We survey contaminated buildings and yards for their owners, and today our people carry the instruments in by hand.
We need a small, remotely driven radiation-monitoring rover with a raised camera to go in instead.

1. Volume is 20 a year. The first three go to users this season, so little may wait for tooling.
2. It carries our gamma survey meter: 345 x 140 x 125 mm, 1 kg, with four M4 bushes underneath, 30 mm apart across and 184 mm along. Readings come back by its serial port.
3. It carries our ionisation chamber: 0.45 kg, 274 mm long, 96 mm in diameter for the first 129 mm, then narrowing to 60. Its front needs a cover against contamination that is changed by hand and takes less than a tenth of a caesium-137 reading.
4. It takes another 2 kg of instruments.
5. It gives a level view from at least 400 mm above the floor, with light, and a second view that sweeps 270 degrees while the rover stands still.
6. It passes a 500 mm gap and turns round in a 1 m corridor. Packed, it fits a case of 900 x 500 x 400 mm inside.
7. It weighs at most 16 kg with meter and chamber. People will lift it by its top edges or by the meter's grip.
8. It crosses 40 mm door sills with every axle on the ground, climbs 25 degree ramps and drives at 0.4 m/s or more.
9. It runs for one hour, and charges without being opened.
10. It works in rain and is rinsed afterwards.
11. A bystander can stop it with one hand. Stopped, or with its link lost, it must not run away on the ramp.
12. Cost aim: 8,000 euros each without meter and chamber, and 15,000 euros of tooling in all.
13. The maker is a contract builder of small machines, with the usual suppliers of castings, machining, sheet metal, welding, mouldings, prints, rubber, extrusions and electronics.

# The design

**Eighteen kilograms on a slipping wheel**

I size everything for 16 kg plus the extra 2 kg. With 160 mm wheels, the ramp asks 18 x 9.81 x sin 25° x 0.08 = 6.0 N m of all wheels together. Turning on the spot is worse. The middle wheels slip lengthways, and their axle may carry 40 % of the weight. At a friction of 1 each needs 18 x 9.81 x 0.2 x 0.08 = 2.8 N m. That turn, not the ramp, sets the motors.

**Wheels that do a track's work**

A belt track bridges rubble well, but one thrown belt strands the rover where nobody may go, and belts need tensioners. Six driven wheels can lose one and carry on. They are about 140 mm wide. Each has nine rubber paddles for loose ground and a ring of 18 lugs at the outer edge. Steering is by speed difference, so there is no steering gear. The wheels span 740 x 434 mm, a diagonal of 858 mm, which turns inside the corridor.

**Keeping three axles on a sill**

A stiff hull would rock on its middle wheels. Rocker beams that each join two wheels are one cure. On a 40 mm sill a wheel would then rise 20 mm toward the hull, which uses up the 20.5 mm between the front wheels and the deck. I split the hull instead and hinge it on the middle axle.

With axles 290 mm apart, a sill under the front or rear axle asks asin(40/290) = 7.9° one way. Under the middle axle it asks twice that, the other way. The hinge therefore has 10° up and 20° down.

The spigots of the middle drives are the hinge pins, in turned nylon bushes. Rubber pads on a tongue, 56 mm from the axis, meet ledges in the front hull. When the rover is lifted by its deck, the rear half drops onto this stop. I estimate 140 N m, or 140 / 0.056 = 2.5 kN at the pad, still to be tested. The tongue therefore blends with an 8 mm radius into a 7 mm root.

**Motors that reach into the wheels**

Each bought 24 V gear motor gives 3 N m at 60 rpm and 3.6 N m at the drivers' 1.7 A limit. It is 110.5 mm long, so a pair end to end takes 221 mm, and the hull is 140 mm wide. A turned aluminium tube carries each motor's front part out into the wheel's hollow drum.

The gearbox should feel no wheel load. A stub axle in two sealed bearings takes that load, and a 7 N m Oldham coupling passes only torque. The bearings sit close under the middle of the tread. With half the rover, 90 N, on a tread's inner edge, the inner bearing takes 90 x 86 / 16 = 480 N. The axle is stainless steel, hardened under its lip seal.

**Spending tooling only where there are six alike**

Rims and tyres run to 120 of each a year, so they earn moulds: glass-filled nylon for the rim, pressed natural rubber for the tyres. An aluminium ring keeps the rim's open end round.

Hull tubs, pods, battery cans and the camera head need 20 or 40 a year. Moulds for them would exceed the tooling budget and delay the first units. They are sintered in PA12, sealed and painted, which allows closed shells with bosses and ribs inside but needs openings for the powder. Laser-cut 4 mm 6061 plates on the tubs' sides take the wheel loads. Lids and pod plates are laser-cut too, and drive tubes, axles and hubs are turned.

**A deck people will lift by**

A plain 1.5 mm sheet would sag 7 mm or more at its edges when lifted. Two 15 mm channels under it, sawn from stock, take the load. The rover balances near the deck's rear edge, so the rear channel may carry a whole side's pull: 88 N x 130 mm / 142 mm³ = 81 MPa at its post hole. The meter is screwed from below, two of its screws passing through the rear channel, so a pull on its grip reaches that channel directly. Printed clamps hold the chamber, and a turned polyethylene cap slides over its front. A hatch gives fingers access to the plugs, switch and fuse below.

**A high view that packs flat**

A fixed mast would not fit the case. Two bent 4 mm legs stand on the side pods and fold back 80°. They are 5052, which takes the 6 mm inside bends. The mast weighs about 0.7 kg, so lying back it asks at most 0.7 x 9.81 x 0.24 = 1.65 N m. Disc springs under the knobs still press with an estimated 160 N a side at half a turn slack. On rubber washers that gives 2 x 160 x 0.6 x 0.0084 = 1.61 N m, so even a dry mast may slip; dry and wet washers are to be tested. Torsion springs at the pivots must carry the mast, so that it can't fall on a hand. That need is still missed: the springs' size and seats have to be worked out, since leg and pod plate stand only 1 mm apart.

The head holds a network camera and two lamps, and is aimed by hand from 14° up to 61° down. A bought pan-tilt camera stands under a clear cover on the deck. Its box has a round neck 40 mm high: without it the lens, at 287 mm, would look into the chamber's clamp (301) and the meter (312). A third camera, with small lamps, looks out of the nose for driving. The pods hold the radios under plastic, so that their antennas work.

**Power, leads and stopping**

Two 12.8 V, 3.3 Ah packs in series sit in cans between the front and middle wheels. Peak current is 6 x 1.7 A for the motors plus 1.7 A for the electronics, 11.9 A, behind a 12.5 A fuse. On level ground the electronics draw 1.7 A at most, idling motors 0.7 A and rolling drag of a tenth of the weight 0.6 A. That gives 3.3 / 3.0 = 1.1 h.

Three equal driver boards serve one axle each. Leads to deck and mast leave the hulls through sockets in the lids, and two cordsets arch over the hinge. They are 280 mm long where full droop takes 247.

The stop button on the rear lid breaks the line that holds motor power on, and the supervisor can drop the same line. Relays then short the motors. A brake on each wheel would hold the rover still, but adds six parts and their current.

**Building and mending it**

Axles and motors are built into drive units first. The rear knuckle slides into the front plates' fork, and the middle drives pin it. Boards, lids, deck, instruments, mast, batteries and wheels follow. A wheel comes off with one screw, a battery can with six, and the deck with six once the plugs in its hatch are undone.

**Against the brief**

- First units: not shown. Only rims and tyres wait for moulds, whose delivery times have to be asked of their makers.
- Meter and chamber: met, on the given bushes and diameters. Serial readings reach the computer through the right cordset. The cap's 6 mm end takes about 5 %; its grip is to be tested.
- Extra 2 kg: met on paper for the ramp, with 6.0 of 18 N m, but open for the turn on the spot. Deck strength is to be tested, and little open deck is left: 50 mm ahead of the camera's box and 58 behind the hatch. The buyer must give the instruments' sizes before their place can be drawn.
- Views: met. The level view is at 446 mm. For the sweep the second camera turns 320°, and its lens, at 327 mm, clears the chamber's clamp and the meter. The mast hides atan(150/325) = 25° on either side of straight back, where a sweep of 270° leaves out 45°. The chamber still hides the floor on the right to about 1.5 m, and the raised camera hides more floor from the mast.
- Size: met. It is 434 mm wide and turns in 858 mm. Turning on the spot fully loaded is to be tested, since it asks 2.8 of the motors' 3 N m. Folded, it is about 790 x 434 x 381 mm.
- Mass: planned at 12.5 kg, while a rough sum of the pieces gives 14.3. Both are under 16; to be weighed.
- Lifting: missed at the meter's grip. At the top edges it is to be tested, above all the hinge stop. The meter stands 111 mm off the middle, so the rover hangs askew from its grip. That can swing it into a leg, so the grip must come over the balance point. The meter then reaches past the deck and over the hinge, so a new layout has to show that it clears the hatch, the cordsets and the rear hull at 10° up.
- Sills: to be tested. The hinge's travel is enough, but the plates between the axles stand 44 mm above the floor, which leaves only 4 mm over the sill before the tyres give. If they give more, the hull must sit higher. Under the nose the side plates come down to 32 mm, so a taller stone between the wheels will strike them. The hinge only pitches, so a stone under one wheel can unload another.
- Ramp and speed: met on paper, with 18 N m against 6.0 and 0.5 m/s. At the ramp's foot and crest the bend of 25° is more than the hinge allows, so an axle leaves the ground for a moment; to be tested.
- One hour: to be tested. The sum gives 1.1 h on level ground, and less with ramps and turns: climbing takes 6.0 / 2.3 = 2.6 A more, which uses up the spare 0.3 Ah in 7 minutes. If the buyer's sites ask more, larger packs have to be worked out. Charging from outside: met, by the socket under the hatch.
- Rain: missed at the pan-tilt camera, to be tested elsewhere. Hulls, pods and drives have seals, but the clear cover only sheds water. For rinsing, its foot, the camera's lead and the camera's base, which spray reaches from below, must be sealed. How the base is closed round its lead, and how the camera's 10 W then leave the cover, has to be worked out and tested. Whether meter and chamber bear rinsing is a question for the buyer.
- Stopping: one-hand stop met; link loss to be tested. On the ramp the rover does not run away on paper, but creeps at about 3 cm/s, since 1 N m a wheel turns a shorted motor at some 4 rpm. It needs a chock, which nobody can set during a survey, so after a lost link the driver boards keep their power and hold the wheels by the encoders, with 1 of the motors' 3 N m. It still creeps once the packs are empty, or after the button is pressed, until the bystander sets a chock. The chock isn't in the model yet; one must come in each rover's case, for the crew to lay out at the ramp before the survey. The buyer hasn't yet said whether that creep is allowed; if not, the wheels need brakes that hold without current.
- Cost: not costed. Quotes for pieces and moulds must be held against the 8,000 and 15,000 euros before release.

The model that follows still lacks four changes: the mast's springs, the grip over the balance point, the pan-tilt camera's seals and the chock. Its release waits for every one of them.

design.py (build123d, millimetres) builds the pieces and their assembly, and ends with product, the parts list, where each made piece names the folder of its shop programs. Its other words: bodies: what moves as one, the first standing still; joins: how the copies of a body hold; joints: a tree, each at 0 in the pose drawn; stops: copies that meet at the end of a range; rolls: how it runs on the floor; cables: drawn only; order: each copy with the way it comes from, and how far; show: about six seconds of the product at work; along: threaded on before the wire is fixed; carries: the load of its use; yearly: how many are made in a year; spec: the ratings, loads, sizes and flows of such a product; drives: what moves each axis; tools: tool points with their payload. Part 1 of 4:

FILE: design.py
"""Six-wheel radiation-monitoring rover. X points to its left, Y to its rear; the origin lies on the floor under the front axle."""

import math

from build123d import *


UP = (Align.CENTER, Align.CENTER, Align.MIN)
DOWN = (Align.CENTER, Align.CENTER, Align.MAX)
SIDES = (1, -1)  # left, right


def polar(radius, angle, centre=(0, 0)):
    return (centre[0] + radius * math.cos(math.radians(angle)), centre[1] + radius * math.sin(math.radians(angle)))


def bolt_circle(diameter, count=4, first=45, centre=(0, 0)):
    return [polar(diameter / 2, first + 360 * k / count, centre) for k in range(count)]


def corners(width, length, centre=(0, 0)):
    return [(centre[0] + a * width / 2, centre[1] + b * length / 2) for b in (-1, 1) for a in SIDES]


# Holes for screws
CLEAR = {3: 3.4, 4: 4.5, 6: 6.4}
TAP_DRILL = {3: 2.5, 4: 3.3, 5: 4.2, 16: 14.5}
PITCH = {2: 0.4, 3: 0.5, 4: 0.7, 5: 0.8, 6: 1, 12: 1.5, 16: 1.5}
PILOT = {2.9: 2.3, 4.2: 3.3}  # for thread-forming screws in nylon
INSERT_L = {3: 4, 4: 6, 6: 10}  # heat-set inserts, 1 mm larger than their thread
GLAND_HOLE = 12.4  # cable gland M12 x 1.5

# Cut edges
EDGE_BREAK = 0.3  # the cut edges of deck and side plates are chamfered on both faces; those of lids, pod plates and mast legs are tumbled

# Running gear
WHEEL_R = 80
AXLE_Z = WHEEL_R
AXLE_PITCH = 290
AXLES = (0, AXLE_PITCH, 2 * AXLE_PITCH)
HULL_X = 66  # half the width of the tubs
PLATE = 4
SIDE_X = HULL_X + PLATE  # outer face of the side plates; sizes along a drive count from here
WHEEL_TURN = {1: 27, -1: 21}

# Wheel
WHEEL_IN, WHEEL_OUT = 9, 147  # the inner edge runs 5 clear of the hull's screw heads
RIM_R, RIM_WALL, RIM_DRAFT = 66.6, 1.6, 0.6
RIM_RING_D, RIM_RING_BORE, RIM_RING_T = 132.2, 113, 1.5  # keeps the drum's open end round
RIM_COLLAR_L, REBATE_L, REBATE_PLAY = 4, 2.5, 0.3  # the ring lies on a shoulder in the drum's collar, with a bead of adhesive behind it
TYRE_IN = WHEEL_IN + RIM_COLLAR_L
FACE_T = 3
DISH_R, DISH_FLOOR_R, DISH_WALL = 52, 12, 1.8
DISH_RIBS, DISH_RIB_W, DISH_RIB_H = 6, 2, 2
PADDLES, PADDLE_ROOT, PADDLE_TIP, PADDLE_END, PADDLE_BLEND = 9, 6, 3, 116, 1.5
DRUM_R, RIDGE_H, RIDGE_W = 68, 2.5, 4
KEY_ROOT, KEY_TIP = (0.9, 1.8), (0.5, 0.6)  # height and half width of the rounded beads of the rim under the paddles
LUGS, LUG_ROOT, LUG_TIP, LUG_GAP, LUG_BEVEL = 18, 16.5, 12, 2.5, 5
LUG_END = WHEEL_OUT - FACE_T
LUG_WALL, LUG_POCKET_R, LUG_POCKET_RAMP = 2.3, 1.5, 2  # the lugs are hollow, so that they cure with the band
HUB_IN, HUB_OUT, HUB_D = 114, 130, 20
HUB_FLANGE_D, HUB_FLANGE_T, HUB_SEAT, HUB_PCD = 50, 3, 123, 40
HEX_AF, HEX_PLAY = 9, 0.06
WASHER_D, WASHER_T = 15, 1  # ISO 7093 M5

# Planetary gear motor, 36 mm
GEAR_D, GEAR_L, CAN_D, CAN_L, ENCODER_D, ENCODER_L = 36, 39.5, 35.8, 57, 32.2, 14
SHAFT_D, SHAFT_L, SHAFT_FLAT, SHAFT_CUT = 8, 20, 7, 15
MOTOR_BOSS_D, MOTOR_BOSS_H, MOTOR_PCD, MOTOR_THREAD_L = 22, 2.5, 28, 7
MOTOR_PLUG_H, MOTOR_PLUG_OFF = 4.5, 7.2

# Drive tube, bearing housing and stub axle
SPIGOT_D, SPIGOT_PLAY, SPIGOT_L = 43, 0.05, 14
O_RING_D, O_RING_CORD, O_GROOVE_D, O_GROOVE_W = 40, 1.5, 40.6, 2
O_GROOVE_Z = (-PLATE / 2, -10)  # in the side plate; on the middle axle, in the waist bush
TUBE_D, TUBE_BORE = 40, 37
FLANGE_D, FLANGE_AF, FLANGE_T, FLANGE_PCD = 69, 54, 4, 61
MOTOR_Z, TUBE_END = 56, 60
END_D, END_T, END_PCD = 53, 5, 47
REGISTER_D, REGISTER_PLAY, REGISTER_H = 36, 0.04, 4
RECESS_D, RECESS_DEPTH, RECESS_LEAD_IN = 40.2, 1.15, 0.3  # for the O-ring round the register
BEARING_ID, BEARING_OD, BEARING_W = 12, 24, 6  # 6901-2RS, one on either side of the housing's shoulder
BEARING_SEAT = BEARING_OD - 0.01  # M6, so that the outer rings stay tight in the aluminium
BEARING_Z, SHOULDER_L, SHOULDER_D = 80, 10, 21
SHOULDER_Z = BEARING_Z + BEARING_W
CLIP_Z = SHOULDER_Z + SHOULDER_L + BEARING_W
SHAFT_GROOVE_D, SHAFT_GROOVE_W, SHAFT_CLIP_T = 11.5, 1.1, 1  # DIN 471, 12
SEAL_D, SEAL_W, SEAL_Z = 26, 7, 105  # DIN 3760 AS 12 x 26 x 7, pressed down to a step
HOUSING_FLANGE_T, CUP_D, CUP_DEPTH, CUP_END, HOUSING_D, HOUSING_END = 3.5, 39, 8, 70, 30, 113
AXLE_OUT, AXLE_HEAD_D, AXLE_HEAD_T, COLLAR_D = 129.5, 19.5, 3, 15
AXLE_THREAD_L, AXLE_DRILL_L = 11, 15
TAPER_ANGLE, TAPER_D = 20, 10.2  # leads the seal's lip and the bearings onto the journal, and seats the hub
TAPER_END = HUB_IN + (BEARING_ID - TAPER_D) / 2 / math.tan(math.radians(TAPER_ANGLE))
LEAD_IN = 0.5

# Oldham coupling, 20 mm: the gearbox gives the axle torque, but no side or end load
COUPLING_D, COUPLING_HUB_L, COUPLING_DISC_L, COUPLING_BORE, COUPLING_FLOAT = 20, 7, 7.4, 9, 0.3
TENON_W, TENON_H, COUPLING_PLAY = 5, 3, 0.04
TENON_PLAY = 0.2  # the axle's tenon still slides in the narrowest slot of a bought disc; 1.2 degrees of backlash at the wheel
COUPLING_Z = MOTOR_Z + SHAFT_L - SHAFT_CUT  # its hub stops at the end of the shaft's flat
AXLE_FACE = COUPLING_Z + COUPLING_HUB_L + COUPLING_DISC_L + 2 * COUPLING_FLOAT
AXLE_IN, AXLE_RECESS = AXLE_FACE - TENON_H, 1.5

# Hulls, as (y, z) in the side view
BELLY_Z, TOP_Z, TUB_WALL, TUB_ROOF = 45, 142, 2.2, 4
TUB_SIDE, TIP_ROOM = 2, 0.8
BELLY_T, RIB_H, RIB_WEB, RIB_CAP_W, RIB_CAP_T = 2.6, 11, 1.2, 5, 1.4  # the belly's skin, and the T-ribs on it
RIB_PITCH, RIBS_ALONG, FRONT_RIBS, REAR_RIBS = 24, 4, 10, 14
NOSE_Y, NOSE_R, NOSE_SLOPE = -6, 40, 45
NOSE_Z = BELLY_Z + NOSE_R
NOSE_TANGENT = polar(NOSE_R, 90 + NOSE_SLOPE, (NOSE_Y, NOSE_Z))
BROW_Y = NOSE_TANGENT[0] + (TOP_Z - NOSE_TANGENT[1]) / math.tan(math.radians(NOSE_SLOPE))
CHEEK_R, CHEEK_BLEND = 53, 8  # the front plates stand out round the nose, which flares to meet them
FRONT_END_Y = 248
WINDOW_W, WINDOW_H, WINDOW_T, WINDOW_LAP, WINDOW_UP = 98, 34, 2, 3, 17
WINDOW_LENS_X, WINDOW_LENS_D = 36, 5
HULL_BOSS_D, HULL_BOSS_L = 10, 15
FRONT_SCREWS = [(-39, 88), (28, 52), (26, 134), (200, 52), (200, 134), (240, 53), (240, 124)]
REAR_SCREWS = [(352, 52), (352, 134), (520, 52), (520, 134), (619, 88)]
REAR_START_Y, REAR_BROW_Y, TAIL_PLATE_R = 342, 336, 44
PIN_D, PIN_H, PIN_PLAY = 6, 3.5, 0.2  # two pins of the tub place each side plate: the first in a hole, the second in a slot
FRONT_PINS, REAR_PINS = [(234, 136), (10, 134)], [(350, 122), (560, 134)]
SHRINK_SLOT = 2  # the other holes are slots this much longer, for the nylon's shrinkage
FRONT_WINDOWS, REAR_WINDOWS = [(36, 145), (145, 228)], [(361, 428), (442, 545)]  # from y to y; the tub's sides close them
PLATE_WINDOW_Z, PLATE_WINDOW_R, SEAL_LAND = (53, 132), 3, 6
TAIL_Y = AXLES[2] - NOSE_Y

# Waist, a free hinge on the middle axle
WAIST_UP, WAIST_DOWN = 10, 20
FORK_R, KNUCKLE_R, KNUCKLE_X, KNUCKLE_WALL = 40, 35, 64, 8
BUSH_BORE, BUSH_D, BUSH_FLANGE_D, BUSH_FLANGE_T, BUSH_GLUE = 43.1, 47, 55, 1.6, 0.2
TONGUE_R, TONGUE_W, TONGUE_T, NOTCH_R = 68, 124, 8, 73
TONGUE_ROOT, TONGUE_BLEND, LEDGE_WALL = 7, 8, 5  # the walls behind the tongue and under the ledges are thicker, for the blows of the stops
PAD_W, PAD_L, PAD_T, PAD_R = 110, 20, 3, 56

# Lids
LID_Y = (116, 464)
LID_W, LID_L, LID_T, LID_EAR = 106, 238, 2, (128, 20)
OPENING_W, OPENING_L, OPENING_R = 90, 196, 8
GASKET_W, GASKET_T, GASKET_DEPTH, GASKET_PLAY = 5, 2, 1.4, 0.5
LID_TOP = TOP_Z + LID_T
POSTS = [(s * x, y) for x, y in ((36, -111), (56, 0), (44, 111)) for s in SIDES]
LID_SCREWS = [(s * 12, -111) for s in SIDES]
FRONT_SOCKETS = {"power": (15, 83), "signals": (-15, 83), "meter": (29, 55), "camera": (29, 27), "charger": (-29, 27)}  # M12, IEC 61076-2
REAR_SOCKETS = {"power": (15, -84), "signals": (-15, -84), "mast": (30, -44), "network": (-30, -44)}
SWITCH_AT, FUSE_AT, STOP_AT, VENT_AT = (-27, 55), (0, 41), (0, 74), (0, -1)
SWITCH_HOLE, PANEL_HOLE = 12.2, 16.2
SOCKET_TAIL, PLUG_D, PLUG_H, FUSE_TAIL = 15, 15, 46, 30
PANEL_GASKET_T, SQUEEZED = 1, 0.8  # a flat gasket seals each fitting to its lid

# Boards, with the places of their plugs
BOARD_Z, BOARD_T, BOARD_BOSS_D, BOARD_HOLE, BOARD_PILOT_L = 59, 1.6, 7, 3.2, 10
DRIVER_SIZE, DRIVER_HOLES, DRIVER_Y = (80, 50), (71, 41), (55, 392, 535)
DRIVER_PLUGS = {"fore": (15, -19), "aft": (0, 19), "left": (35, 0), "right": (-35, 0)}
POWER_SIZE, POWER_HOLES, POWER_Y = (88, 108), (79, 75), 152
POWER_PLUGS = {"left pack": (36, 0), "right pack": (-36, 0), "main": (-34, 21), "front": (0, -48), "rear": (15, 48), "signals": (-15, 49), "nose": (-22, -49), "camera": (23, -49), "meter": (39, -26), "charger": (-28, -36)}
PEG_HOLE, PLUG_PEGS = 3, {"left pack": ((-3, 8), (-3, -8)), "right pack": ((3, 8), (3, -8)), "main": ((6.2, -3), (-6.2, -3))}  # of the Mega-Fit headers
JUNCTION_SIZE, JUNCTION_HOLES, JUNCTION_Y = (86, 28), (78, 19), 434
JUNCTION_PLUGS = {"signals": (-15, -9), "mast": (27, -9), "left radio": (24, 9), "right radio": (-24, 9), "stop": (-5, 9), "computer": (8, 9)}
COMPUTER_SIZE, COMPUTER_HOLES, COMPUTER_Y = (85, 56), (58, 49), 479
COMPUTER_SOCKETS, COMPUTER_SOCKET_H, COMPUTER_HEADERS, COMPUTER_HEADER_H = (70, 17), 14, 48, 8
NOSE_BOARD_SIZE, NOSE_BOARD_Y, NOSE_BOARD_Z, NOSE_SCREW_X, NOSE_CAMERA_PITCH, NOSE_POST_L = (88, 22), 6, 121, 18, 16, 9
NOSE_PLUG, NOSE_CAMERA_HOLE, NOSE_LEAD_HOLE = (-30, -4), 2.2, 6
SIGNAL_CORES = ["AUX", "AUX", "GND", "GND", "ARM", "RUN", "SPOT_LAMPS", "VIDEO1", "GND", "VIDEO2", "METER_TX", "METER_RX"]
RAIL_CORES, PACK_PLUG_PITCH = ["VM", "GND", "RUN", "BUS_A", "BUS_B"], 5.7
PACK_VOLTS, MOTOR_AMPS = 12.8, 1.7

# Battery cans
BATTERY_AT = (145, 98)
BATTERY_CAN_D, BATTERY_CAN_L, BATTERY_CAN_WALL, BATTERY_CAN_EDGE = 74, 100, 2, 8
BATTERY_END_D, BATTERY_END_H, BATTERY_SEAM_Z = 52, 1, 86
BATTERY_FLANGE_D, BATTERY_FLANGE_T, BATTERY_PCD, BATTERY_SCREWS, BATTERY_EAR_D = 85, 8, 88, 6, 12
BATTERY_RING_D, BATTERY_RING_CORD = 75, 2
PACK_D, PACK_L, PACK_PAD_D, PACK_PAD_T, PACK_LEAD_HOLE = 69.4, 92, 40, 6, 48
PACK_SEAT_D, PACK_SEAT_BORE, PACK_SEAT_T = 68, 44, 2  # the pad presses the pack on this rubber ring, which overhangs the edge of the plate's hole

# Side pods
POD_PLATE_X, POD_PLATE_T, POD_OUT_X, POD_WALL = 151, 3, 215, 2
POD_X = POD_PLATE_X + POD_PLATE_T
ARCH_R, POD_BOTTOM_Z, POD_FRONT, POD_SLOPE, POD_BACK_Y = 90, 52, (320, 169), 5.5, 560
POD_CHAMFER_W, POD_CHAMFER_H, POD_BLEND = 24, 24, 6
POD_FIELD, POD_FIELD_DEPTH = [(400, 72), (472, 72), (498, 144), (400, 134)], 4  # sunk into the outer face
RADIO_X, RADIO_ALONG, RADIO_HOLES, RADIO_SIZE = 174, 112, (16, 64), (26, 76, 12)
SEAL_WASHER_D, SEAL_WASHER_T = 6.4, 1  # bonded seal M3
LANYARD_AT, LANYARD_HOLE = (443, 191), 3.5
LANYARD_COIL, LANYARD_COIL_R = (173, 446, 224), 10
OUTRIGGER_AT = ((AXLES[1] + AXLES[2]) / 2, 98)
OUTRIGGER_L = POD_PLATE_X - SIDE_X
OUTRIGGER_D, OUTRIGGER_BORE, OUTRIGGER_FLANGE_D, OUTRIGGER_FLANGE_T, OUTRIGGER_PCD, OUTRIGGER_PILOT = 39, 36, 59, 5, 50, 2.5
BULKHEAD_T, TWIN_PITCH, TWIN_HOLE = 4.5, 5, 4.2  # the outrigger's outer end is shut, and the radio's two leads pass it in a gland M16 x 1.5
POD_PORT, POD_PORT_AT, POD_LAND_W, POD_LAND_T = (84, 88), (OUTRIGGER_AT[0], 116), 7, 3.4  # the shell's only opening, with a groove for its gasket
POD_SCREWS = [(OUTRIGGER_AT[0] + s * y, z) for y, z in ((43, 60), (54, 120), (50, 167)) for s in SIDES]  # outside the gasket, into blind bosses
POD_PLATE_W, POD_VENT_AT = 120, (OUTRIGGER_AT[0], 146)

# Mast; a leg is drawn leaning, so that its bends lie level
MAST_PIVOT = (418, 210)
MAST_X, MAST_T, MAST_LEAN, MAST_FOLD = 146, 4, 20, 80
MAST_FRONT, MAST_BACK, KNEE_Z, KNEE_ANGLE, KNEE_IN, KNEE_R = -83, -40, 140, 50, 54, 6
UPPER_KNEE_Z = KNEE_Z + KNEE_IN / math.tan(math.radians(KNEE_ANGLE))
KNEE_STRAIGHT = 7  # parallel edges on either side of a bend
FOOT_R, EAR_R, TOP_R = 26, 27, 20
MAST_TOP = (-80, 227)
LEG_HOLE_D, LEG_HOLE_PITCH, LEG_HOLE_ROWS, LEG_HOLE_FIRST, LEG_HOLES = 10, 20, 20, 60, 4
FOOT_STOP_R, HEAD_STOP_R, STOP_HEAD_D, STOP_PLAY = 17, 20, 5.5, 0.2
CLINCH_HOLE = 8.7  # clinch nut M6
FRICTION_D, FRICTION_T = 24, 1
DISC_D, DISC_T, DISC_HUB_D, DISC_HUB_H, DISC_STUD = 42, 8, 20, 2, 16
SPRINGS, SPRING_D, SPRING_BORE, SPRING_T, SPRING_H = 4, 12.5, 6.2, 0.5, 0.6  # DIN 2093 B 12.5, in series, each pressed from 0.85
STAR_D, STAR_H, STAR_HUB_D, STAR_STUD = 32, 21, 12, 12  # DIN 6336
MAST_CABLE_D, TIE_PLAY = 6, 0.1
SERVICE_LOOPS, SERVICE_LOOP_FALL = {1: (118, -37, -68), -1: (-113, -40, -79)}, 30  # where each mast cable's loop hangs, about the head's pivot

# Head, about its pivot
HEAD_TILT, HEAD_AIM = 14, 75
HEAD_X, HEAD_WALL, HEAD_FACE_T, HEAD_EDGE_R = 37, 2, 3, 1.5
HEAD_FRONT, HEAD_BACK, HEAD_TOP, HEAD_CREASE, HEAD_CHIN, HEAD_BOTTOM, HEAD_HEEL = -54, 56, 30, -33, -43, -60, 34
WING_END = MAST_X - KNEE_IN - FRICTION_T
WING_ROOT, WING_TIP, WING_TIP_X = (-50, 24, -34, 19, 11), (-45, 20, -26, 9, 9), 82  # front, back, bottom, top, bevel
BLOCK, BLOCK_WALL = (-28, 28, -30, 26, 5), 2.5
LENS_Z, LENS_D, BEZEL_D, BEZEL_H, HEAD_WINDOW_T = -5, 35, 44, 2, 2
FACE_SCREW_X, FACE_SCREW_Z, CHIN_SCREW_X, CHIN_SCREW_Y, CHIN_TAB_H = 30, -19, 24, -32, 8
HEAD_GLAND_AT = (24, -42)
CAMERA_BOARD, CAMERA_HOLES, CAMERA_POST, CAMERA_BLOCK_H = 42, 34, 18, 10
LAMP_X, LAMP_Z, LAMP_D, LAMP_FRONT, LAMP_BACK, LAMP_TAIL_D, LAMP_CUP_L = 60, 38, 21, -46, 16, 16, 18
LAMP_LEAD_Z, LAMP_CUP_PLAY, LAMP_SCREW_OFF, LAMP_THREAD_L = -8, 0.5, 4, 8

# Deck and what it carries
POST_L, DECK_T = 35, 1.5
BEARER_L, BEARER_W, BEARER_H, BEARER_WALL = 320, 15, 15, 1.5  # two channels across the posts carry the deck, so that the rover can be lifted by its edges
BEARER_BEVEL, BEARER_STUD_X = 45, 150
BEARER_Y = [LID_Y[0] + y for _, y in POSTS[2::2]]
DECK_Z = LID_TOP + POST_L + BEARER_WALL
DECK_TOP = DECK_Z + DECK_T
DECK_X, DECK_CORNER_Y, DECK_NOSE_Y, DECK_BACK_Y = 174, -27, -57, 275
DECK_SLOT_AT, DECK_SLOT_L, DECK_SLOT_W, DECK_SLOT_TURN = (124, -15), 56, 9, 9
DECK_WELL = (94, 86)  # under the camera
DECK_HATCH, DECK_HATCH_Y = (120, 86), 174
DECK_WINDOW = (70, 86)  # under the detector, between its clamps
BOX_W, BOX_L, BOX_H, BOX_WALL, BOX_SINK, CAMERA_Y = 126, 132, 37, 2, 6, 60
BOX_FOOT_X, BOX_NOTCH = 56, (7, 33)  # two screws from below keep the box on the deck when that is lifted off; the notch takes the lead
LABEL_W, LABEL_H, LABEL_T = 118, 28, 1
BOX_TOP = DECK_TOP + BOX_H
CAMERA_RISE = 40  # a round neck on the box lifts the camera's lens over chamber and meter
TURNTABLE_D, CAMERA_FLANGE_D, CAMERA_FLANGE_T, TILT_Z, DRUM_W, CAMERA_DRUM_R = 100, 105.6, 8, 68, 52, 41
CAMERA_BASE_D, CAMERA_BASE_H, CAMERA_PCD = 78, 24, 91
COVER_D, COVER_WALL, COVER_H, COVER_SCREW_Z = 110, 2, 120, 4
COVER_TAB, COVER_TAB_T, COVER_TAB_ANGLE = (11, 12), 8, 221
YOKE_SEAM_X, SEAM_W = 32, 0.8
DETECTOR_AT, DETECTOR_Y = (-120, 247), 24
CAP_D, CAP_L, CAP_EDGE = 104, 72, 12
CAP_BORE, CAP_VENT_D, CAP_VENT_Z = 96.5, 2, 15  # the cap slides on; the vent lets the air out
CAP_RING_D, CAP_RING_CORD, CAP_GROOVE_D, CAP_GROOVE_W, CAP_GROOVE_Z = 96, 2, 99.5, 2.5, 62  # a greased O-ring keeps it there
CHAMBER_D, CHAMBER_L, NECK_L, DETECTOR_D, DETECTOR_L = 96, 135, 30, 60, 280
CLAMP_W, CLAMP_WALL, CLAMP_SLIT, CLAMP_FOOT = 14, 6, 3, 36  # a clamp stands over each bearer
METER_X, METER_PAD_T = 111, 5
METER_PAD_Y, METER_PAD_SIZE, METER_SCREW_PITCH = (36, 234), (50, 36), 30
METER_SCREW_IN = METER_PAD_Y[1] - BEARER_Y[1]  # four screws from below draw the meter down on its pads, the rear two through the bearer
METER_Z = DECK_TOP + METER_PAD_T
DISPLAY_FOOT, DISPLAY_SLOPE, DISPLAY_L = (249, 48), 38, 135
DISPLAY_W, DISPLAY_H, DISPLAY_UP = 72, 54, 63
METER_KEYS = [(-35, 12), (-16, 5), (0, 14), (16, 5), (35, 12)]
METER_PANEL, METER_EDGE_R, METER_BUTTON_Y, METER_BUTTON_Z = (112, 114), 2.5, 150, 65.5
COUPLER_D, COUPLER_L, COUPLER_Y, METER_LEAD_D = 9, 26, -48, 3.5
LEAD_CLIP_BORE, LEAD_CLIP_WALL, LEAD_CLIP_L, LEAD_CLIP_BASE = 8, 1, 6, 12
LEAD_CLIP_H = LEAD_CLIP_BORE / 2 + LEAD_CLIP_WALL + 0.5
METER_PLUG_Y, METER_PLUG_Z, METER_PLUG_L = 14, 10, 70


def turned(profile):
    """A solid of revolution about Z from (radius, z) corners."""
    with BuildPart() as part:
        with BuildSketch(Plane.XZ):
            Polygon(*profile, align=None)
        revolve(axis=Axis.Z)
    return part.part


def rims(part, *rings):
    """The circular edges about Z that have these (diameter, z)."""
    return [e for e in part.edges().filter_by(GeomType.CIRCLE) if any(abs(2 * e.radius - d) < 0.01 and (e.arc_center - Vector(0, 0, z)).length < 0.01 for d, z in rings)]


def at_points(sketch, *points):
    return [v for v in sketch.vertices() if any(math.hypot(v.X - x, v.Y - y) < 0.01 for x, y in points)]


def drill_point(diameter):
    return diameter / 2 / math.tan(math.radians(59))


def ring(outside, bore, height):
    with BuildPart() as part:
        with BuildSketch():
            Circle(outside / 2)
            Circle(bore / 2, mode=Mode.SUBTRACT)
        extrude(amount=height)
    return part.part


# ---------------------------------------------------------------- wheel


def rim_radius(z):
    return RIM_R - (z - WHEEL_IN) * math.tan(math.radians(RIM_DRAFT))


def dish_z(radius):
    return HUB_OUT + (WHEEL_OUT - HUB_OUT) * (radius - DISH_FLOOR_R) / (DISH_R - DISH_FLOOR_R)


def rim_keys():
    with BuildPart() as key:
        for z, size in ((TYRE_IN, KEY_ROOT), (LUG_END, KEY_TIP)):
            with BuildSketch(Plane.XY.offset(z)):
                with Locations((rim_radius(z), 0)):
                    Ellipse(*size)
        loft(ruled=True)
    return [place * key.part for place in PolarLocations(0, PADDLES)]


def rim_seat():
    """What the tyres are pushed onto."""
    return [turned([(0, WHEEL_IN), (RIM_R, WHEEL_IN), (rim_radius(WHEEL_OUT), WHEEL_OUT), (0, WHEEL_OUT)]), *rim_keys()]


def make_rim():
    pilot, under, rebate, shoulder = HUB_D / 2 + 0.1, WHEEL_OUT - DISH_WALL, (RIM_RING_D + REBATE_PLAY) / 2, WHEEL_IN + REBATE_L
    with BuildPart() as rim:
        with Locations(*[(x, y, HUB_SEAT) for x, y in bolt_circle(HUB_PCD)]):  # bosses for the inserts
            Cone(4.2, 4.5, 12, align=UP)
        for turn in range(45, 360, 90):
            with BuildSketch(Plane.XZ.rotated((0, 0, turn))):
                Polygon((pilot + 1, HUB_SEAT + 3), (HUB_FLANGE_D / 2, HUB_SEAT + 3), (40, dish_z(40) - 1), (pilot + 1, dish_z(40)), align=None)
            extrude(amount=0.7, both=True)
        add(turned([(0, HUB_OUT - 1), (DISH_FLOOR_R, HUB_OUT - 1), (DISH_R, WHEEL_OUT - 1), (0, WHEEL_OUT - 1)]), mode=Mode.SUBTRACT)
        with BuildSketch(Plane.XZ) as section:  # collar, drum, dished face and the sleeve round the hub
            Polygon((DRUM_R, WHEEL_IN), (DRUM_R - 0.1, TYRE_IN), (rim_radius(TYRE_IN), TYRE_IN), (rim_radius(WHEEL_OUT), WHEEL_OUT), (DISH_R, WHEEL_OUT), (DISH_FLOOR_R, HUB_OUT),
                    (pilot, HUB_OUT), (pilot + 0.1, HUB_SEAT), (pilot + 2, HUB_SEAT), (pilot + 2.1, HUB_OUT - DISH_WALL), (DISH_R + 0.5, under), (rim_radius(under) - RIM_WALL, under),
                    (rim_radius(shoulder) - RIM_WALL, shoulder), (rebate, shoulder), (rebate + 0.1, WHEEL_IN), align=None)
            fillet(at_points(section, (rim_radius(under) - RIM_WALL, under), (pilot + 2.1, HUB_OUT - DISH_WALL)), 1)
        revolve(axis=Axis.Z)
        add(rim_keys())
        for turn in range(0, 360, 360 // DISH_RIBS):
            with BuildSketch(Plane.XZ.rotated((0, 0, turn))):
                Polygon((DISH_FLOOR_R + 1, HUB_OUT - 0.5), (DISH_R - 2, WHEEL_OUT - 2), (DISH_R - 2, WHEEL_OUT - 0.2), (DISH_FLOOR_R + 1, HUB_OUT + DISH_RIB_H + 0.5), align=None)
            extrude(amount=DISH_RIB_W / 2, both=True)
        with Locations(*[(x, y, HUB_SEAT) for x, y in bolt_circle(HUB_PCD)]):
            Cylinder(2.5, INSERT_L[4] + 1.5, align=UP, mode=Mode.SUBTRACT)
    return rim.part


def make_rim_ring():
    return ring(RIM_RING_D, RIM_RING_BORE, RIM_RING_T)


def make_paddle_tyre():
    length, sleeve = PADDLE_END - TYRE_IN, DRUM_R - RIM_R
    with BuildPart() as tyre:
        with BuildSketch(Plane.XY.offset(TYRE_IN)):
            with PolarLocations(0, PADDLES):
                Polygon((DRUM_R - 2, -PADDLE_ROOT / 2), (WHEEL_R, -PADDLE_TIP / 2), (WHEEL_R, PADDLE_TIP / 2), (DRUM_R - 2, PADDLE_ROOT / 2), align=None)
            with PolarLocations(0, PADDLES, 180 / PADDLES):
                Polygon((DRUM_R - 2, -RIDGE_W / 2 - 0.5), (DRUM_R + RIDGE_H, -RIDGE_W / 4), (DRUM_R + RIDGE_H, RIDGE_W / 4), (DRUM_R - 2, RIDGE_W / 2 + 0.5), align=None)
            Circle(WHEEL_R, mode=Mode.INTERSECT)
        extrude(amount=length)
        with Locations((0, 0, TYRE_IN)):  # the sleeve has the rim's draft
            Cone(rim_radius(TYRE_IN) + sleeve, rim_radius(PADDLE_END) + sleeve, length, align=UP)
        fillet(tyre.edges(Select.NEW).filter_by(lambda e: e.bounding_box().size.Z > length / 2), PADDLE_BLEND)
        add(rim_seat(), mode=Mode.SUBTRACT)
    return tyre.part


def lug_pockets():
    """They widen toward the bore, so that the tyre stretches off the teeth of the mould's core."""
    low, high, inner, tip = PADDLE_END + LUG_GAP + LUG_WALL, LUG_END - LUG_WALL, RIM_R - 2, WHEEL_R - LUG_WALL
    with BuildPart() as pocket:
        with BuildSketch(Plane.XZ):
            Polygon((inner, low), (tip, low + LUG_POCKET_RAMP), (tip, high - LUG_BEVEL + 1), (inner, high + 1), align=None)
        extrude(amount=LUG_ROOT, both=True)
        with BuildSketch():
            Polygon((inner, LUG_WALL - LUG_ROOT / 2), (WHEEL_R, LUG_WALL - LUG_TIP / 2), (WHEEL_R, LUG_TIP / 2 - LUG_WALL), (inner, LUG_ROOT / 2 - LUG_WALL), align=None)
        extrude(amount=WHEEL_OUT, mode=Mode.INTERSECT)
        fillet(pocket.edges().filter_by(lambda e: e.center().X > RIM_R), LUG_POCKET_R)
    return [place * pocket.part for place in PolarLocations(0, LUGS)]


def make_lug_tyre():
    with BuildPart() as tyre:
        with BuildSketch(Plane.XY.offset(PADDLE_END + LUG_GAP)):
            with PolarLocations(0, LUGS):
                Polygon((DRUM_R - 1, -LUG_ROOT / 2), (WHEEL_R, -LUG_TIP / 2), (WHEEL_R, LUG_TIP / 2), (DRUM_R - 1, LUG_ROOT / 2), align=None)
        extrude(amount=LUG_END - PADDLE_END - LUG_GAP)
        with BuildSketch(Plane.XZ):  # the tread is round, and bevelled toward the face
            Polygon((0, PADDLE_END), (WHEEL_R, PADDLE_END), (WHEEL_R, LUG_END - LUG_BEVEL), (DRUM_R + 4, LUG_END), (0, LUG_END), align=None)
        revolve(axis=Axis.Z, mode=Mode.INTERSECT)
        with BuildSketch(Plane.XZ):  # the band, with a lip round the rim's face
            Polygon((0, PADDLE_END), (DRUM_R, PADDLE_END), (DRUM_R, LUG_END), (DRUM_R - 1, WHEEL_OUT), (0, WHEEL_OUT), align=None)
        revolve(axis=Axis.Z)
        add(rim_seat(), mode=Mode.SUBTRACT)
        add(lug_pockets(), mode=Mode.SUBTRACT)
    return tyre.part


def make_hub():
    flange = HUB_SEAT - HUB_FLANGE_T
    with BuildPart() as hub:
        with Locations((0, 0, HUB_IN)):
            Cylinder(HUB_D / 2, HUB_OUT - HUB_IN, align=UP)
        with Locations((0, 0, flange)):
            Cylinder(HUB_FLANGE_D / 2, HUB_FLANGE_T, align=UP)
        chamfer(rims(hub, (HUB_D, HUB_IN), (HUB_D, HUB_OUT), (HUB_FLANGE_D, flange), (HUB_FLANGE_D, HUB_SEAT)), LEAD_IN)
        with BuildSketch(Plane.XY.offset(HUB_IN)):
            RegularPolygon(HEX_AF / 2, 6, major_radius=False)
            with Locations(*bolt_circle(HUB_PCD)):
                Circle(CLEAR[4] / 2)
        extrude(amount=HUB_OUT - HUB_IN, mode=Mode.SUBTRACT)
        with Locations((0, 0, HUB_IN)):  # taper seat, which also leads the hexagon in
            Cone(BEARING_ID / 2, HEX_AF / 2, (BEARING_ID - HEX_AF) / 2 / math.tan(math.radians(TAPER_ANGLE)), align=UP, mode=Mode.SUBTRACT)
    return hub.part


# ---------------------------------------------------------------- wheel drive


def make_drive_tube():
    spigot, register, top = SPIGOT_D - SPIGOT_PLAY, REGISTER_D - REGISTER_PLAY, TUBE_END + REGISTER_H
    with BuildPart() as tube:
        Cylinder(spigot / 2, SPIGOT_L, align=DOWN)
        Cylinder(FLANGE_D / 2, FLANGE_T, align=UP)
        Cylinder(TUBE_D / 2, TUBE_END, align=UP)
        Cylinder(register / 2, top, align=UP)
        with Locations((0, 0, TUBE_END)):
            Cylinder(END_D / 2, END_T, align=DOWN)
        with Locations((0, 0, MOTOR_Z)):
            Cylinder(TUBE_BORE / 2, MOTOR_Z + SPIGOT_L, align=DOWN, mode=Mode.SUBTRACT)
            Cylinder(MOTOR_BOSS_D / 2 + 0.05, top - MOTOR_Z, align=UP, mode=Mode.SUBTRACT)
        chamfer(rims(tube, (spigot, -SPIGOT_L), (TUBE_BORE, -SPIGOT_L), (FLANGE_D, 0), (END_D, TUBE_END), (register, top)), LEAD_IN)
        with BuildSketch():  # the flange is milled square
            Circle(FLANGE_D)
            Rectangle(FLANGE_AF, FLANGE_AF, mode=Mode.SUBTRACT)
        extrude(amount=FLANGE_T, mode=Mode.SUBTRACT)
        with BuildSketch(*[Plane.XY.offset(z) for z in O_GROOVE_Z]):
            Circle(SPIGOT_D / 2)
            Circle(O_GROOVE_D / 2, mode=Mode.SUBTRACT)
        extrude(amount=O_GROOVE_W / 2, both=True, mode=Mode.SUBTRACT)
        with Locations(*bolt_circle(FLANGE_PCD)):
            Cylinder(CLEAR[4] / 2, FLANGE_T, align=UP, mode=Mode.SUBTRACT)
        with Locations((0, 0, TUBE_END)):
            with Locations(*bolt_circle(END_PCD, first=0)):
                Cylinder(1.5, END_T, align=DOWN, mode=Mode.SUBTRACT)
        with Locations((0, 0, MOTOR_Z)):
            with Locations(*bolt_circle(MOTOR_PCD)):
                Cylinder(CLEAR[3] / 2, top - MOTOR_Z, align=UP, mode=Mode.SUBTRACT)
    return tube.part


def make_bearing_housing():
    with BuildPart() as housing:
        with Locations((0, 0, TUBE_END)):
            Cylinder(END_D / 2, HOUSING_FLANGE_T, align=UP)
            Cylinder(CUP_D / 2, CUP_END - TUBE_END, align=UP)
            Cylinder(HOUSING_D / 2, HOUSING_END - TUBE_END, align=UP)
            Cylinder(RECESS_D / 2, RECESS_DEPTH, align=UP, mode=Mode.SUBTRACT)
            Cylinder(REGISTER_D / 2, CUP_DEPTH, align=UP, mode=Mode.SUBTRACT)
            Cylinder(BEARING_SEAT / 2, SHOULDER_Z - TUBE_END, align=UP, mode=Mode.SUBTRACT)
            with Locations(*bolt_circle(END_PCD, first=0)):
                Cylinder(CLEAR[3] / 2, HOUSING_FLANGE_T, align=UP, mode=Mode.SUBTRACT)
        with Locations((0, 0, HOUSING_END)):
            Cylinder(SHOULDER_D / 2, HOUSING_END - SHOULDER_Z, align=DOWN, mode=Mode.SUBTRACT)
            Cylinder(BEARING_SEAT / 2, HOUSING_END - SHOULDER_Z - SHOULDER_L, align=DOWN, mode=Mode.SUBTRACT)
            Cylinder(SEAL_D / 2, HOUSING_END - SEAL_Z, align=DOWN, mode=Mode.SUBTRACT)
        chamfer(rims(housing, (HOUSING_D, HOUSING_END), (SEAL_D, HOUSING_END), (BEARING_SEAT, TUBE_END + CUP_DEPTH), (CUP_D, CUP_END), (END_D, TUBE_END + HOUSING_FLANGE_T)), LEAD_IN)
        chamfer(rims(housing, (REGISTER_D, TUBE_END + RECESS_DEPTH), (BEARING_SEAT, SEAL_Z)), RECESS_LEAD_IN)
    return housing.part


def make_stub_axle():
    with BuildPart() as axle:
        with Locations((0, 0, AXLE_IN)):
            Cylinder(AXLE_HEAD_D / 2, TENON_H + AXLE_HEAD_T, align=UP)
            Cylinder(COLLAR_D / 2, BEARING_Z - AXLE_IN, align=UP)
            Cylinder(BEARING_ID / 2, HUB_IN - AXLE_IN, align=UP)
            Cylinder(TAPER_D / 2, AXLE_OUT - AXLE_IN, align=UP)
        with Locations((0, 0, HUB_IN)):
            Cone(BEARING_ID / 2, TAPER_D / 2, TAPER_END - HUB_IN, align=UP)
        chamfer(rims(axle, (AXLE_HEAD_D, AXLE_IN)), LEAD_IN)
        chamfer(rims(axle, (TAPER_D, AXLE_OUT)), 2 * LEAD_IN)
        with BuildSketch(Plane.XY.offset(CLIP_Z), Plane.XY.offset(BEARING_Z)):  # circlip groove, and relief for grinding
            Circle(BEARING_ID / 2 + 1)
            Circle(SHAFT_GROOVE_D / 2, mode=Mode.SUBTRACT)
        extrude(amount=SHAFT_GROOVE_W, mode=Mode.SUBTRACT)
        with BuildSketch(Plane.XY.offset(TAPER_END)):  # hexagon for the hub
            Circle(BEARING_ID / 2)
            RegularPolygon((HEX_AF - HEX_PLAY) / 2, 6, major_radius=False, mode=Mode.SUBTRACT)
        extrude(amount=AXLE_OUT - TAPER_END, mode=Mode.SUBTRACT)
        with BuildSketch(Plane.XY.offset(AXLE_IN)):  # tenon for the coupling's disc
            Circle(COUPLING_D / 2)
            Rectangle(TENON_W - TENON_PLAY, COUPLING_D, mode=Mode.SUBTRACT)
        extrude(amount=TENON_H, mode=Mode.SUBTRACT)
        with Locations((0, 0, AXLE_IN)):  # room for the end of the motor's shaft
            Cylinder(COUPLING_BORE / 2, TENON_H + AXLE_RECESS, align=UP, mode=Mode.SUBTRACT)
        with BuildSketch(Plane.XZ):  # M5 for the wheel screw
            core, bottom = TAP_DRILL[5] / 2, AXLE_OUT - AXLE_DRILL_L
            Polygon((0, bottom - drill_point(2 * core)), (core, bottom), (core, AXLE_OUT - AXLE_THREAD_L), (2.5, AXLE_OUT - AXLE_THREAD_L), (2.5, AXLE_OUT), (0, AXLE_OUT), align=None)
        revolve(axis=Axis.Z, mode=Mode.SUBTRACT)
    return axle.part


def make_coupling_hub():
    with BuildPart() as hub:
        Cylinder(COUPLING_D / 2, COUPLING_HUB_L + TENON_H, align=UP)
        chamfer(hub.edges().filter_by(GeomType.CIRCLE), LEAD_IN)
        with BuildSketch(Plane.XY.offset(COUPLING_HUB_L)):
            Circle(COUPLING_D)
            Rectangle(COUPLING_D, TENON_W - COUPLING_PLAY, mode=Mode.SUBTRACT)
        extrude(amount=TENON_H, mode=Mode.SUBTRACT)
        with BuildSketch():  # D-bore
            Circle((SHAFT_D + COUPLING_PLAY) / 2)
            with Locations((SHAFT_FLAT + COUPLING_PLAY / 2, 0)):
                Rectangle(SHAFT_D, SHAFT_D, mode=Mode.SUBTRACT)
        extrude(amount=COUPLING_HUB_L + TENON_H, mode=Mode.SUBTRACT)
    return hub.part


def make_coupling_disc():
    with BuildPart() as disc:
        add(ring(COUPLING_D, COUPLING_BORE, COUPLING_DISC_L))
        Box(COUPLING_D, TENON_W, TENON_H, align=UP, mode=Mode.SUBTRACT)
        with Locations((0, 0, COUPLING_DISC_L)):
            Box(TENON_W, COUPLING_D, TENON_H, align=DOWN, mode=Mode.SUBTRACT)
    return disc.part


def make_gearbox():
    with BuildPart() as box:
        Cylinder(GEAR_D / 2, GEAR_L, align=DOWN)
        chamfer(box.edges(), 0.4)
        Cylinder(MOTOR_BOSS_D / 2, MOTOR_BOSS_H, align=UP)
        with Locations(*bolt_circle(MOTOR_PCD)):
            Cylinder(1.5, MOTOR_THREAD_L, align=DOWN, mode=Mode.SUBTRACT)
        Cylinder(SHAFT_D / 2 + 0.1, 2 * MOTOR_THREAD_L, mode=Mode.SUBTRACT)
    return box.part


def make_motor():
    with BuildPart() as motor:
        with Locations((0, 0, -GEAR_L)):
            Cylinder(CAN_D / 2, CAN_L, align=DOWN)
        fillet(motor.edges().group_by(Axis.Z)[0], 1)
        with Locations((0, 0, -GEAR_L - CAN_L)):
            Cylinder(ENCODER_D / 2, ENCODER_L, align=DOWN)  # encoder under its cap
        with Locations((0, MOTOR_PLUG_OFF, -GEAR_L - CAN_L - ENCODER_L)):
            Box(15, 5, MOTOR_PLUG_H, align=DOWN)  # keyed six-way socket
            Box(13, 4.2, MOTOR_PLUG_H, align=DOWN, mode=Mode.SUBTRACT)
    return motor.part


def make_motor_shaft():
    with BuildPart() as shaft:
        with Locations((0, 0, SHAFT_L)):
            Cylinder(SHAFT_D / 2, SHAFT_L + MOTOR_THREAD_L, align=DOWN)
        chamfer(shaft.edges().group_by(Axis.Z)[-1], 0.4)
        with Locations((SHAFT_FLAT, 0, SHAFT_L)):
            Box(SHAFT_D, SHAFT_D, SHAFT_CUT, align=DOWN, mode=Mode.SUBTRACT)
    return shaft.part


def make_shaft_seal():
    r, big = BEARING_ID / 2, SEAL_D / 2
    return turned([(r + 1.5, 0), (big - 0.5, 0), (big, 0.7), (big, SEAL_W - 0.7), (big - 0.5, SEAL_W), (big - 2, SEAL_W), (big - 2, 2), (r + 2.1, 2), (r + 2.5, SEAL_W - 0.4), (r + 1.6, SEAL_W - 0.4),
                   (r, 5), (r + 1.2, 1.5), (r, 0.7), (r, 0.3)])


def make_shaft_circlip():
    inner, lug, gap = SHAFT_GROOVE_D / 2, 3.3, 3.3
    with BuildPart() as clip:
        with BuildSketch():
            with Locations((0, 0.36)):
                Circle(inner + 1.44)
            with Locations((0, -0.6 * inner)):
                Rectangle(3 * gap, inner + lug, align=(Align.CENTER, Align.MAX))
            Circle(inner + lug, mode=Mode.INTERSECT)
            Circle(inner, mode=Mode.SUBTRACT)
            Rectangle(gap, inner + 2 * lug, align=(Align.CENTER, Align.MAX), mode=Mode.SUBTRACT)
            with Locations((-gap, -6.5), (gap, -6.5)):
                Circle(0.85, mode=Mode.SUBTRACT)  # for the pliers
        extrude(amount=SHAFT_CLIP_T)
    return clip.part


def make_o_ring(bore, cord):
    with BuildPart() as o_ring:
        Torus((bore + cord) / 2, cord / 2)
    return o_ring.part


# ---------------------------------------------------------------- hulls

# the sloping face of the nose, with its origin in the middle of the window
WINDOW_PLANE = Plane((0, *polar(WINDOW_UP, NOSE_SLOPE, NOSE_TANGENT)), x_dir=(1, 0, 0), z_dir=(0, *polar(1, 90 + NOSE_SLOPE)))
NOSE_BOARD_PLANE = Plane((0, NOSE_BOARD_Y, NOSE_BOARD_Z), x_dir=(1, 0, 0), z_dir=(0, -1, 0))


def ledge(y, angle, side):
    """The point at y on the face that a stop pad meets when the tongue has turned up by angle."""
    turn = math.radians(angle)
    return (y, AXLE_Z + (AXLES[1] - y) * math.tan(turn) + side * (TONGUE_T / 2 + PAD_T) / math.cos(turn))


def front_outline():
    floor = AXLES[1] - NOTCH_R
    with BuildSketch() as outline:
        with BuildLine():
            Polyline((NOSE_Y, BELLY_Z), (FRONT_END_Y, BELLY_Z), ledge(FRONT_END_Y, -WAIST_UP, -1), ledge(floor, -WAIST_UP, -1), ledge(floor, WAIST_DOWN, 1), ledge(FRONT_END_Y, WAIST_DOWN, 1),
                     (FRONT_END_Y, TOP_Z), (BROW_Y, TOP_Z), NOSE_TANGENT)
            ThreePointArc(NOSE_TANGENT, (NOSE_Y - NOSE_R, NOSE_Z), (NOSE_Y, BELLY_Z))
        make_face()
    return outline.sketch


def rear_outline():
    """In the rear hull's own frame, whose origin lies on the floor under the waist."""
    tail, brow = TAIL_Y - AXLES[1], (REAR_BROW_Y - AXLES[1], TOP_Z)
    tangent = polar(NOSE_R, 90 - NOSE_SLOPE, (tail, NOSE_Z))
    reach = math.hypot(brow[0], brow[1] - AXLE_Z)
    neck = polar(KNUCKLE_R, math.degrees(math.atan2(brow[1] - AXLE_Z, brow[0]) + math.acos(KNUCKLE_R / reach)), (0, AXLE_Z))
    with BuildSketch() as outline:
        with BuildLine():
            Line((0, BELLY_Z), (tail, BELLY_Z))
            ThreePointArc((tail, BELLY_Z), (tail + NOSE_R, NOSE_Z), tangent)
            Polyline(tangent, (AXLE_PITCH - BROW_Y, TOP_Z), brow, neck)
            ThreePointArc(neck, (-KNUCKLE_R, AXLE_Z), (0, BELLY_Z))
        make_face()
    return outline.sketch


def rear(points):
    return [(y - AXLES[1], z) for y, z in points]


def round_opening(width, length, margin=0):
    with BuildSketch() as opening:
        RectangleRounded(width + 2 * margin, length + 2 * margin, OPENING_R + margin)
    return opening.sketch


def belly_ribs(outline, count):
    """A grid that carries a stone's push from the skin to the side plates."""
    with BuildPart() as ribs:
        for width, height in ((RIB_WEB, RIB_H), (RIB_CAP_W, RIB_CAP_T)):
            with BuildSketch(Plane.XY.offset(BELLY_Z + RIB_H)):
                with Locations(*[(0, (k - 0.5) * RIB_PITCH) for k in range(count)]):
                    Rectangle(2 * HULL_X, width)
                with GridLocations(RIB_PITCH, 0, RIBS_ALONG, 1):
                    Rectangle(width, 3 * AXLE_PITCH)
            extrude(amount=-height)
        with BuildSketch(Plane.YZ):
            add(outline)
        extrude(amount=HULL_X, both=True, mode=Mode.INTERSECT)
    return ribs.part

def tub(outline, ribs, side_screws, pins, side_holes, threads, lid_y, board_screws):
    """What both tubs share: a closed shell with a ribbed belly, the lid's opening and groove, and pins and bosses for plates, lid and boards."""
    lid_screws = [(x, y + lid_y, TOP_Z) for x, y in POSTS + LID_SCREWS]
    with BuildPart() as shell:
        with BuildSketch(Plane.YZ):
            add(outline)
        extrude(amount=HULL_X, both=True)
        with BuildSketch(Plane.YZ):
            add(outline)
            offset(amount=-TUB_WALL)
            with Locations((lid_y, TOP_Z)):
                Rectangle(LID_L, 2 * TUB_ROOF, mode=Mode.SUBTRACT)
            with Locations((lid_y, BELLY_Z)):
                Rectangle(2 * AXLE_PITCH, 2 * BELLY_T, mode=Mode.SUBTRACT)
        extrude(amount=HULL_X - TUB_SIDE, both=True, mode=Mode.SUBTRACT)
        add(belly_ribs(outline, ribs))
        with BuildSketch(Plane.YZ):
            for y, z, diameter in side_holes:
                with Locations((y, z)):
                    Circle(diameter / 2)
        extrude(amount=HULL_X, both=True, mode=Mode.SUBTRACT)
        with BuildSketch(Plane.YZ.offset(HULL_X), Plane.YZ.offset(-HULL_X - PIN_H)):
            with Locations(*pins):
                Circle(PIN_D / 2)
        extrude(amount=PIN_H)
        chamfer(shell.edges().filter_by(lambda e: abs(e.center().X) > HULL_X + PIN_H - 0.01), LEAD_IN)
        with BuildSketch(Plane.YZ.offset(HULL_X - TIP_ROOM), Plane.YZ.offset(-HULL_X)):  # blind pockets behind the plates' threads
            with Locations(*threads):
                Circle(2.5)
        extrude(amount=TIP_ROOM, mode=Mode.SUBTRACT)
        with BuildSketch(Plane.YZ.offset(HULL_X - HULL_BOSS_L), Plane.YZ.offset(-HULL_X)):
            with Locations(*side_screws):
                Circle(HULL_BOSS_D / 2 + 1.5)
            add(outline, mode=Mode.INTERSECT)
        extrude(amount=HULL_BOSS_L)
        with Locations(*lid_screws):
            Cylinder(HULL_BOSS_D / 2, INSERT_L[4] + 3, align=DOWN)
        with Locations(*[(x, y, BOARD_Z) for x, y in board_screws]):
            Cylinder(BOARD_BOSS_D / 2, BOARD_Z - BELLY_Z - 1, align=DOWN)
            Cylinder(PILOT[2.9] / 2, BOARD_PILOT_L, align=DOWN, mode=Mode.SUBTRACT)
        for margin, depth in ((GASKET_W + GASKET_PLAY, GASKET_DEPTH), (0, TUB_ROOF)):
            with BuildSketch(Plane.XY.offset(TOP_Z)):
                with Locations((0, lid_y)):
                    add(round_opening(OPENING_W, OPENING_L, margin))
            extrude(amount=-depth, mode=Mode.SUBTRACT)
        with Locations(*lid_screws):
            Cylinder(2.5, INSERT_L[4] + 1.5, align=DOWN, mode=Mode.SUBTRACT)
        with BuildSketch(Plane.YZ.offset(HULL_X - HULL_BOSS_L + 1.5), Plane.YZ.offset(-HULL_X)):
            with Locations(*side_screws):
                Circle(PILOT[4.2] / 2)
        extrude(amount=HULL_BOSS_L - 1.5, mode=Mode.SUBTRACT)
    return shell.part


FRONT_AXLE_THREADS, REAR_PLATE_THREADS = [bolt_circle(FLANGE_PCD, centre=(y, AXLE_Z)) for y in (AXLES[0], AXLE_PITCH)]
CAN_THREADS = bolt_circle(BATTERY_PCD, BATTERY_SCREWS, 0, BATTERY_AT)
FRONT_PLATE_THREADS = FRONT_AXLE_THREADS + CAN_THREADS + bolt_circle(FLANGE_PCD, centre=(AXLES[1], AXLE_Z))
FRONT_SIDE_HOLES = [(AXLES[0], AXLE_Z, SPIGOT_D + 4), (*BATTERY_AT, PACK_LEAD_HOLE + 4)]
REAR_SIDE_HOLES = [(AXLE_PITCH, AXLE_Z, SPIGOT_D + 4), (*rear([OUTRIGGER_AT])[0], OUTRIGGER_FLANGE_D + 1)]
FRONT_BOARD_SCREWS = corners(*DRIVER_HOLES, (0, DRIVER_Y[0])) + corners(*POWER_HOLES, (0, POWER_Y))
REAR_BOARD_SCREWS = corners(*DRIVER_HOLES, (0, DRIVER_Y[1])) + corners(*DRIVER_HOLES, (0, DRIVER_Y[2])) + corners(*COMPUTER_HOLES, (0, COMPUTER_Y)) + corners(*JUNCTION_HOLES, (0, JUNCTION_Y))


def cheek_blends():
    """They run out into the nose's slope and the belly."""
    lip, foot = HULL_X - 1, HULL_X - 1 - CHEEK_BLEND
    with BuildPart() as blends:
        with BuildSketch(Plane.XZ.offset(-NOSE_Y)):
            with Locations((foot + 1, NOSE_Z + NOSE_R - 1)):
                Rectangle(HULL_X - foot - 1, CHEEK_BLEND + 1, align=Align.MIN)
            with Locations((foot, NOSE_Z + NOSE_R + CHEEK_BLEND - 0.2)):
                Circle(CHEEK_BLEND, mode=Mode.SUBTRACT)
            mirror(about=Plane.YZ)
        revolve(axis=Axis((0, NOSE_Y, NOSE_Z), (1, 0, 0)))
        with BuildSketch(Plane.YZ):
            add(front_outline())
            offset(amount=-TUB_WALL / 2)
        extrude(amount=HULL_X, both=True, mode=Mode.SUBTRACT)
    return blends.part


def make_front_tub():
    with BuildPart() as front:
        add(tub(front_outline(), FRONT_RIBS, FRONT_SCREWS, FRONT_PINS, FRONT_SIDE_HOLES, FRONT_AXLE_THREADS + CAN_THREADS, LID_Y[0], FRONT_BOARD_SCREWS))
        add(cheek_blends())
        with BuildSketch(Plane.YZ):  # the rear wall carries the ledges of the waist's stops
            with Locations((FRONT_END_Y, BELLY_Z)):
                Rectangle(LEDGE_WALL, TOP_Z - BELLY_Z, align=(Align.MAX, Align.MIN))
            add(front_outline(), mode=Mode.INTERSECT)
        extrude(amount=HULL_X, both=True)
        with BuildSketch(WINDOW_PLANE.offset(-1)):  # frame behind the window
            Rectangle(WINDOW_W + 6, WINDOW_H + 4)
        extrude(amount=-WINDOW_T - 1.5)
        with BuildSketch(WINDOW_PLANE):
            RectangleRounded(WINDOW_W + 0.6, WINDOW_H + 0.6, 1.8)
        extrude(amount=-WINDOW_T, mode=Mode.SUBTRACT)
        with BuildSketch(WINDOW_PLANE):
            RectangleRounded(WINDOW_W - 2 * WINDOW_LAP, WINDOW_H - 2 * WINDOW_LAP, 1.5)
        extrude(amount=-WINDOW_T - 3, mode=Mode.SUBTRACT)
        with Locations(*[(s * NOSE_SCREW_X, NOSE_BOARD_Y - BOARD_T, NOSE_BOARD_Z - BOARD_BOSS_D / 2) for s in SIDES]):  # posts ahead of the nose board, which comes out through the lid
            Box(BOARD_BOSS_D, NOSE_POST_L, TOP_Z - GASKET_T - NOSE_BOARD_Z + BOARD_BOSS_D / 2, align=(Align.CENTER, Align.MAX, Align.MIN))
        with BuildSketch(NOSE_BOARD_PLANE.offset(BOARD_T)):
            with GridLocations(2 * NOSE_SCREW_X, 0, 2, 1):
                Circle(PILOT[2.9] / 2)
        extrude(amount=NOSE_POST_L, mode=Mode.SUBTRACT)
    return front.part


def make_rear_tub():
    start = REAR_START_Y - AXLES[1]
    with BuildPart() as back:
        add(tub(rear_outline(), REAR_RIBS, rear(REAR_SCREWS), rear(REAR_PINS), REAR_SIDE_HOLES, REAR_PLATE_THREADS, LID_Y[1] - AXLES[1], [(x, y - AXLES[1]) for x, y in REAR_BOARD_SCREWS]))
        with BuildSketch(Plane.YZ.offset(KNUCKLE_X - TUB_WALL), Plane.YZ.offset(-KNUCKLE_X)):  # the knuckle has sides of its own
            add(rear_outline())
            with Locations((start + 3, 0)):
                Rectangle(AXLE_PITCH, AXLE_PITCH, align=(Align.MAX, Align.MIN), mode=Mode.INTERSECT)
        extrude(amount=TUB_WALL)
        with BuildSketch(Plane.YZ.offset(KNUCKLE_X - TUB_WALL), Plane.YZ.offset(-HULL_X)):  # rib under the plates' front ends
            add(rear_outline())
            with Locations((start, 0)):
                Rectangle(5, AXLE_PITCH, align=Align.MIN, mode=Mode.INTERSECT)
        extrude(amount=HULL_X - KNUCKLE_X + TUB_WALL)
        with BuildSketch(Plane.YZ.offset(KNUCKLE_X), Plane.YZ.offset(-HULL_X)):  # room for the fork
            with Locations((start, 0)):
                Rectangle(AXLE_PITCH, AXLE_PITCH, align=(Align.MAX, Align.MIN))
        extrude(amount=HULL_X - KNUCKLE_X, mode=Mode.SUBTRACT)
        with BuildSketch(Plane.YZ.offset(KNUCKLE_X - KNUCKLE_WALL), Plane.YZ.offset(-KNUCKLE_X)):
            with Locations((0, AXLE_Z)):
                Circle(KNUCKLE_R - 1)
        extrude(amount=KNUCKLE_WALL)
        with BuildSketch(Plane.YZ):
            with Locations((0, AXLE_Z)):
                Circle((BUSH_D + BUSH_GLUE) / 2)
        extrude(amount=HULL_X, both=True, mode=Mode.SUBTRACT)
        with BuildSketch(Plane.YZ) as tongue:  # tongue for the stop pads, blended into a thick root that joins both cheeks
            with Locations((0, AXLE_Z)):
                Circle(KNUCKLE_R)
                Rectangle(TONGUE_R, TONGUE_T, align=(Align.MAX, Align.CENTER))
            fillet(tongue.vertices().group_by(Axis.X)[1], TONGUE_BLEND)
            with Locations((TONGUE_ROOT - KNUCKLE_R, AXLE_Z)):
                Rectangle(2 * KNUCKLE_R, 3 * KNUCKLE_R, align=(Align.MIN, Align.CENTER), mode=Mode.SUBTRACT)
        extrude(amount=TONGUE_W / 2, both=True)
    return back.part


def spigot_rims(plate):
    return plate.edges().filter_by(GeomType.CIRCLE).filter_by(lambda e: abs(2 * e.radius - SPIGOT_D) < 0.01)


def plate_windows(spans, port, port_d, screws):
    """The windows of a side plate, which leave lands round a port and the screws."""
    with BuildSketch() as windows:
        for start, end in spans:
            with Locations((start, PLATE_WINDOW_Z[0])):
                Rectangle(end - start, PLATE_WINDOW_Z[1] - PLATE_WINDOW_Z[0], align=Align.MIN)
        with Locations(port):
            Circle(port_d / 2, mode=Mode.SUBTRACT)
        with Locations(*screws):
            Circle(SEAL_LAND + 1, mode=Mode.SUBTRACT)
        fillet(windows.vertices(), PLATE_WINDOW_R)
    return windows.sketch


def plate_fixings(pins, screws):
    """A hole at the first pin; the slots of the second pin and of the screws point at it."""
    with BuildSketch() as holes:
        with Locations(pins[0]):
            Circle((PIN_D + PIN_PLAY) / 2)
        for (y, z), width in [(pins[1], PIN_D + PIN_PLAY), *[(spot, CLEAR[4]) for spot in screws]]:
            with Locations((y, z)):
                SlotOverall(width + SHRINK_SLOT, width, rotation=math.degrees(math.atan2(z - pins[0][1], y - pins[0][0])))
    return holes.sketch
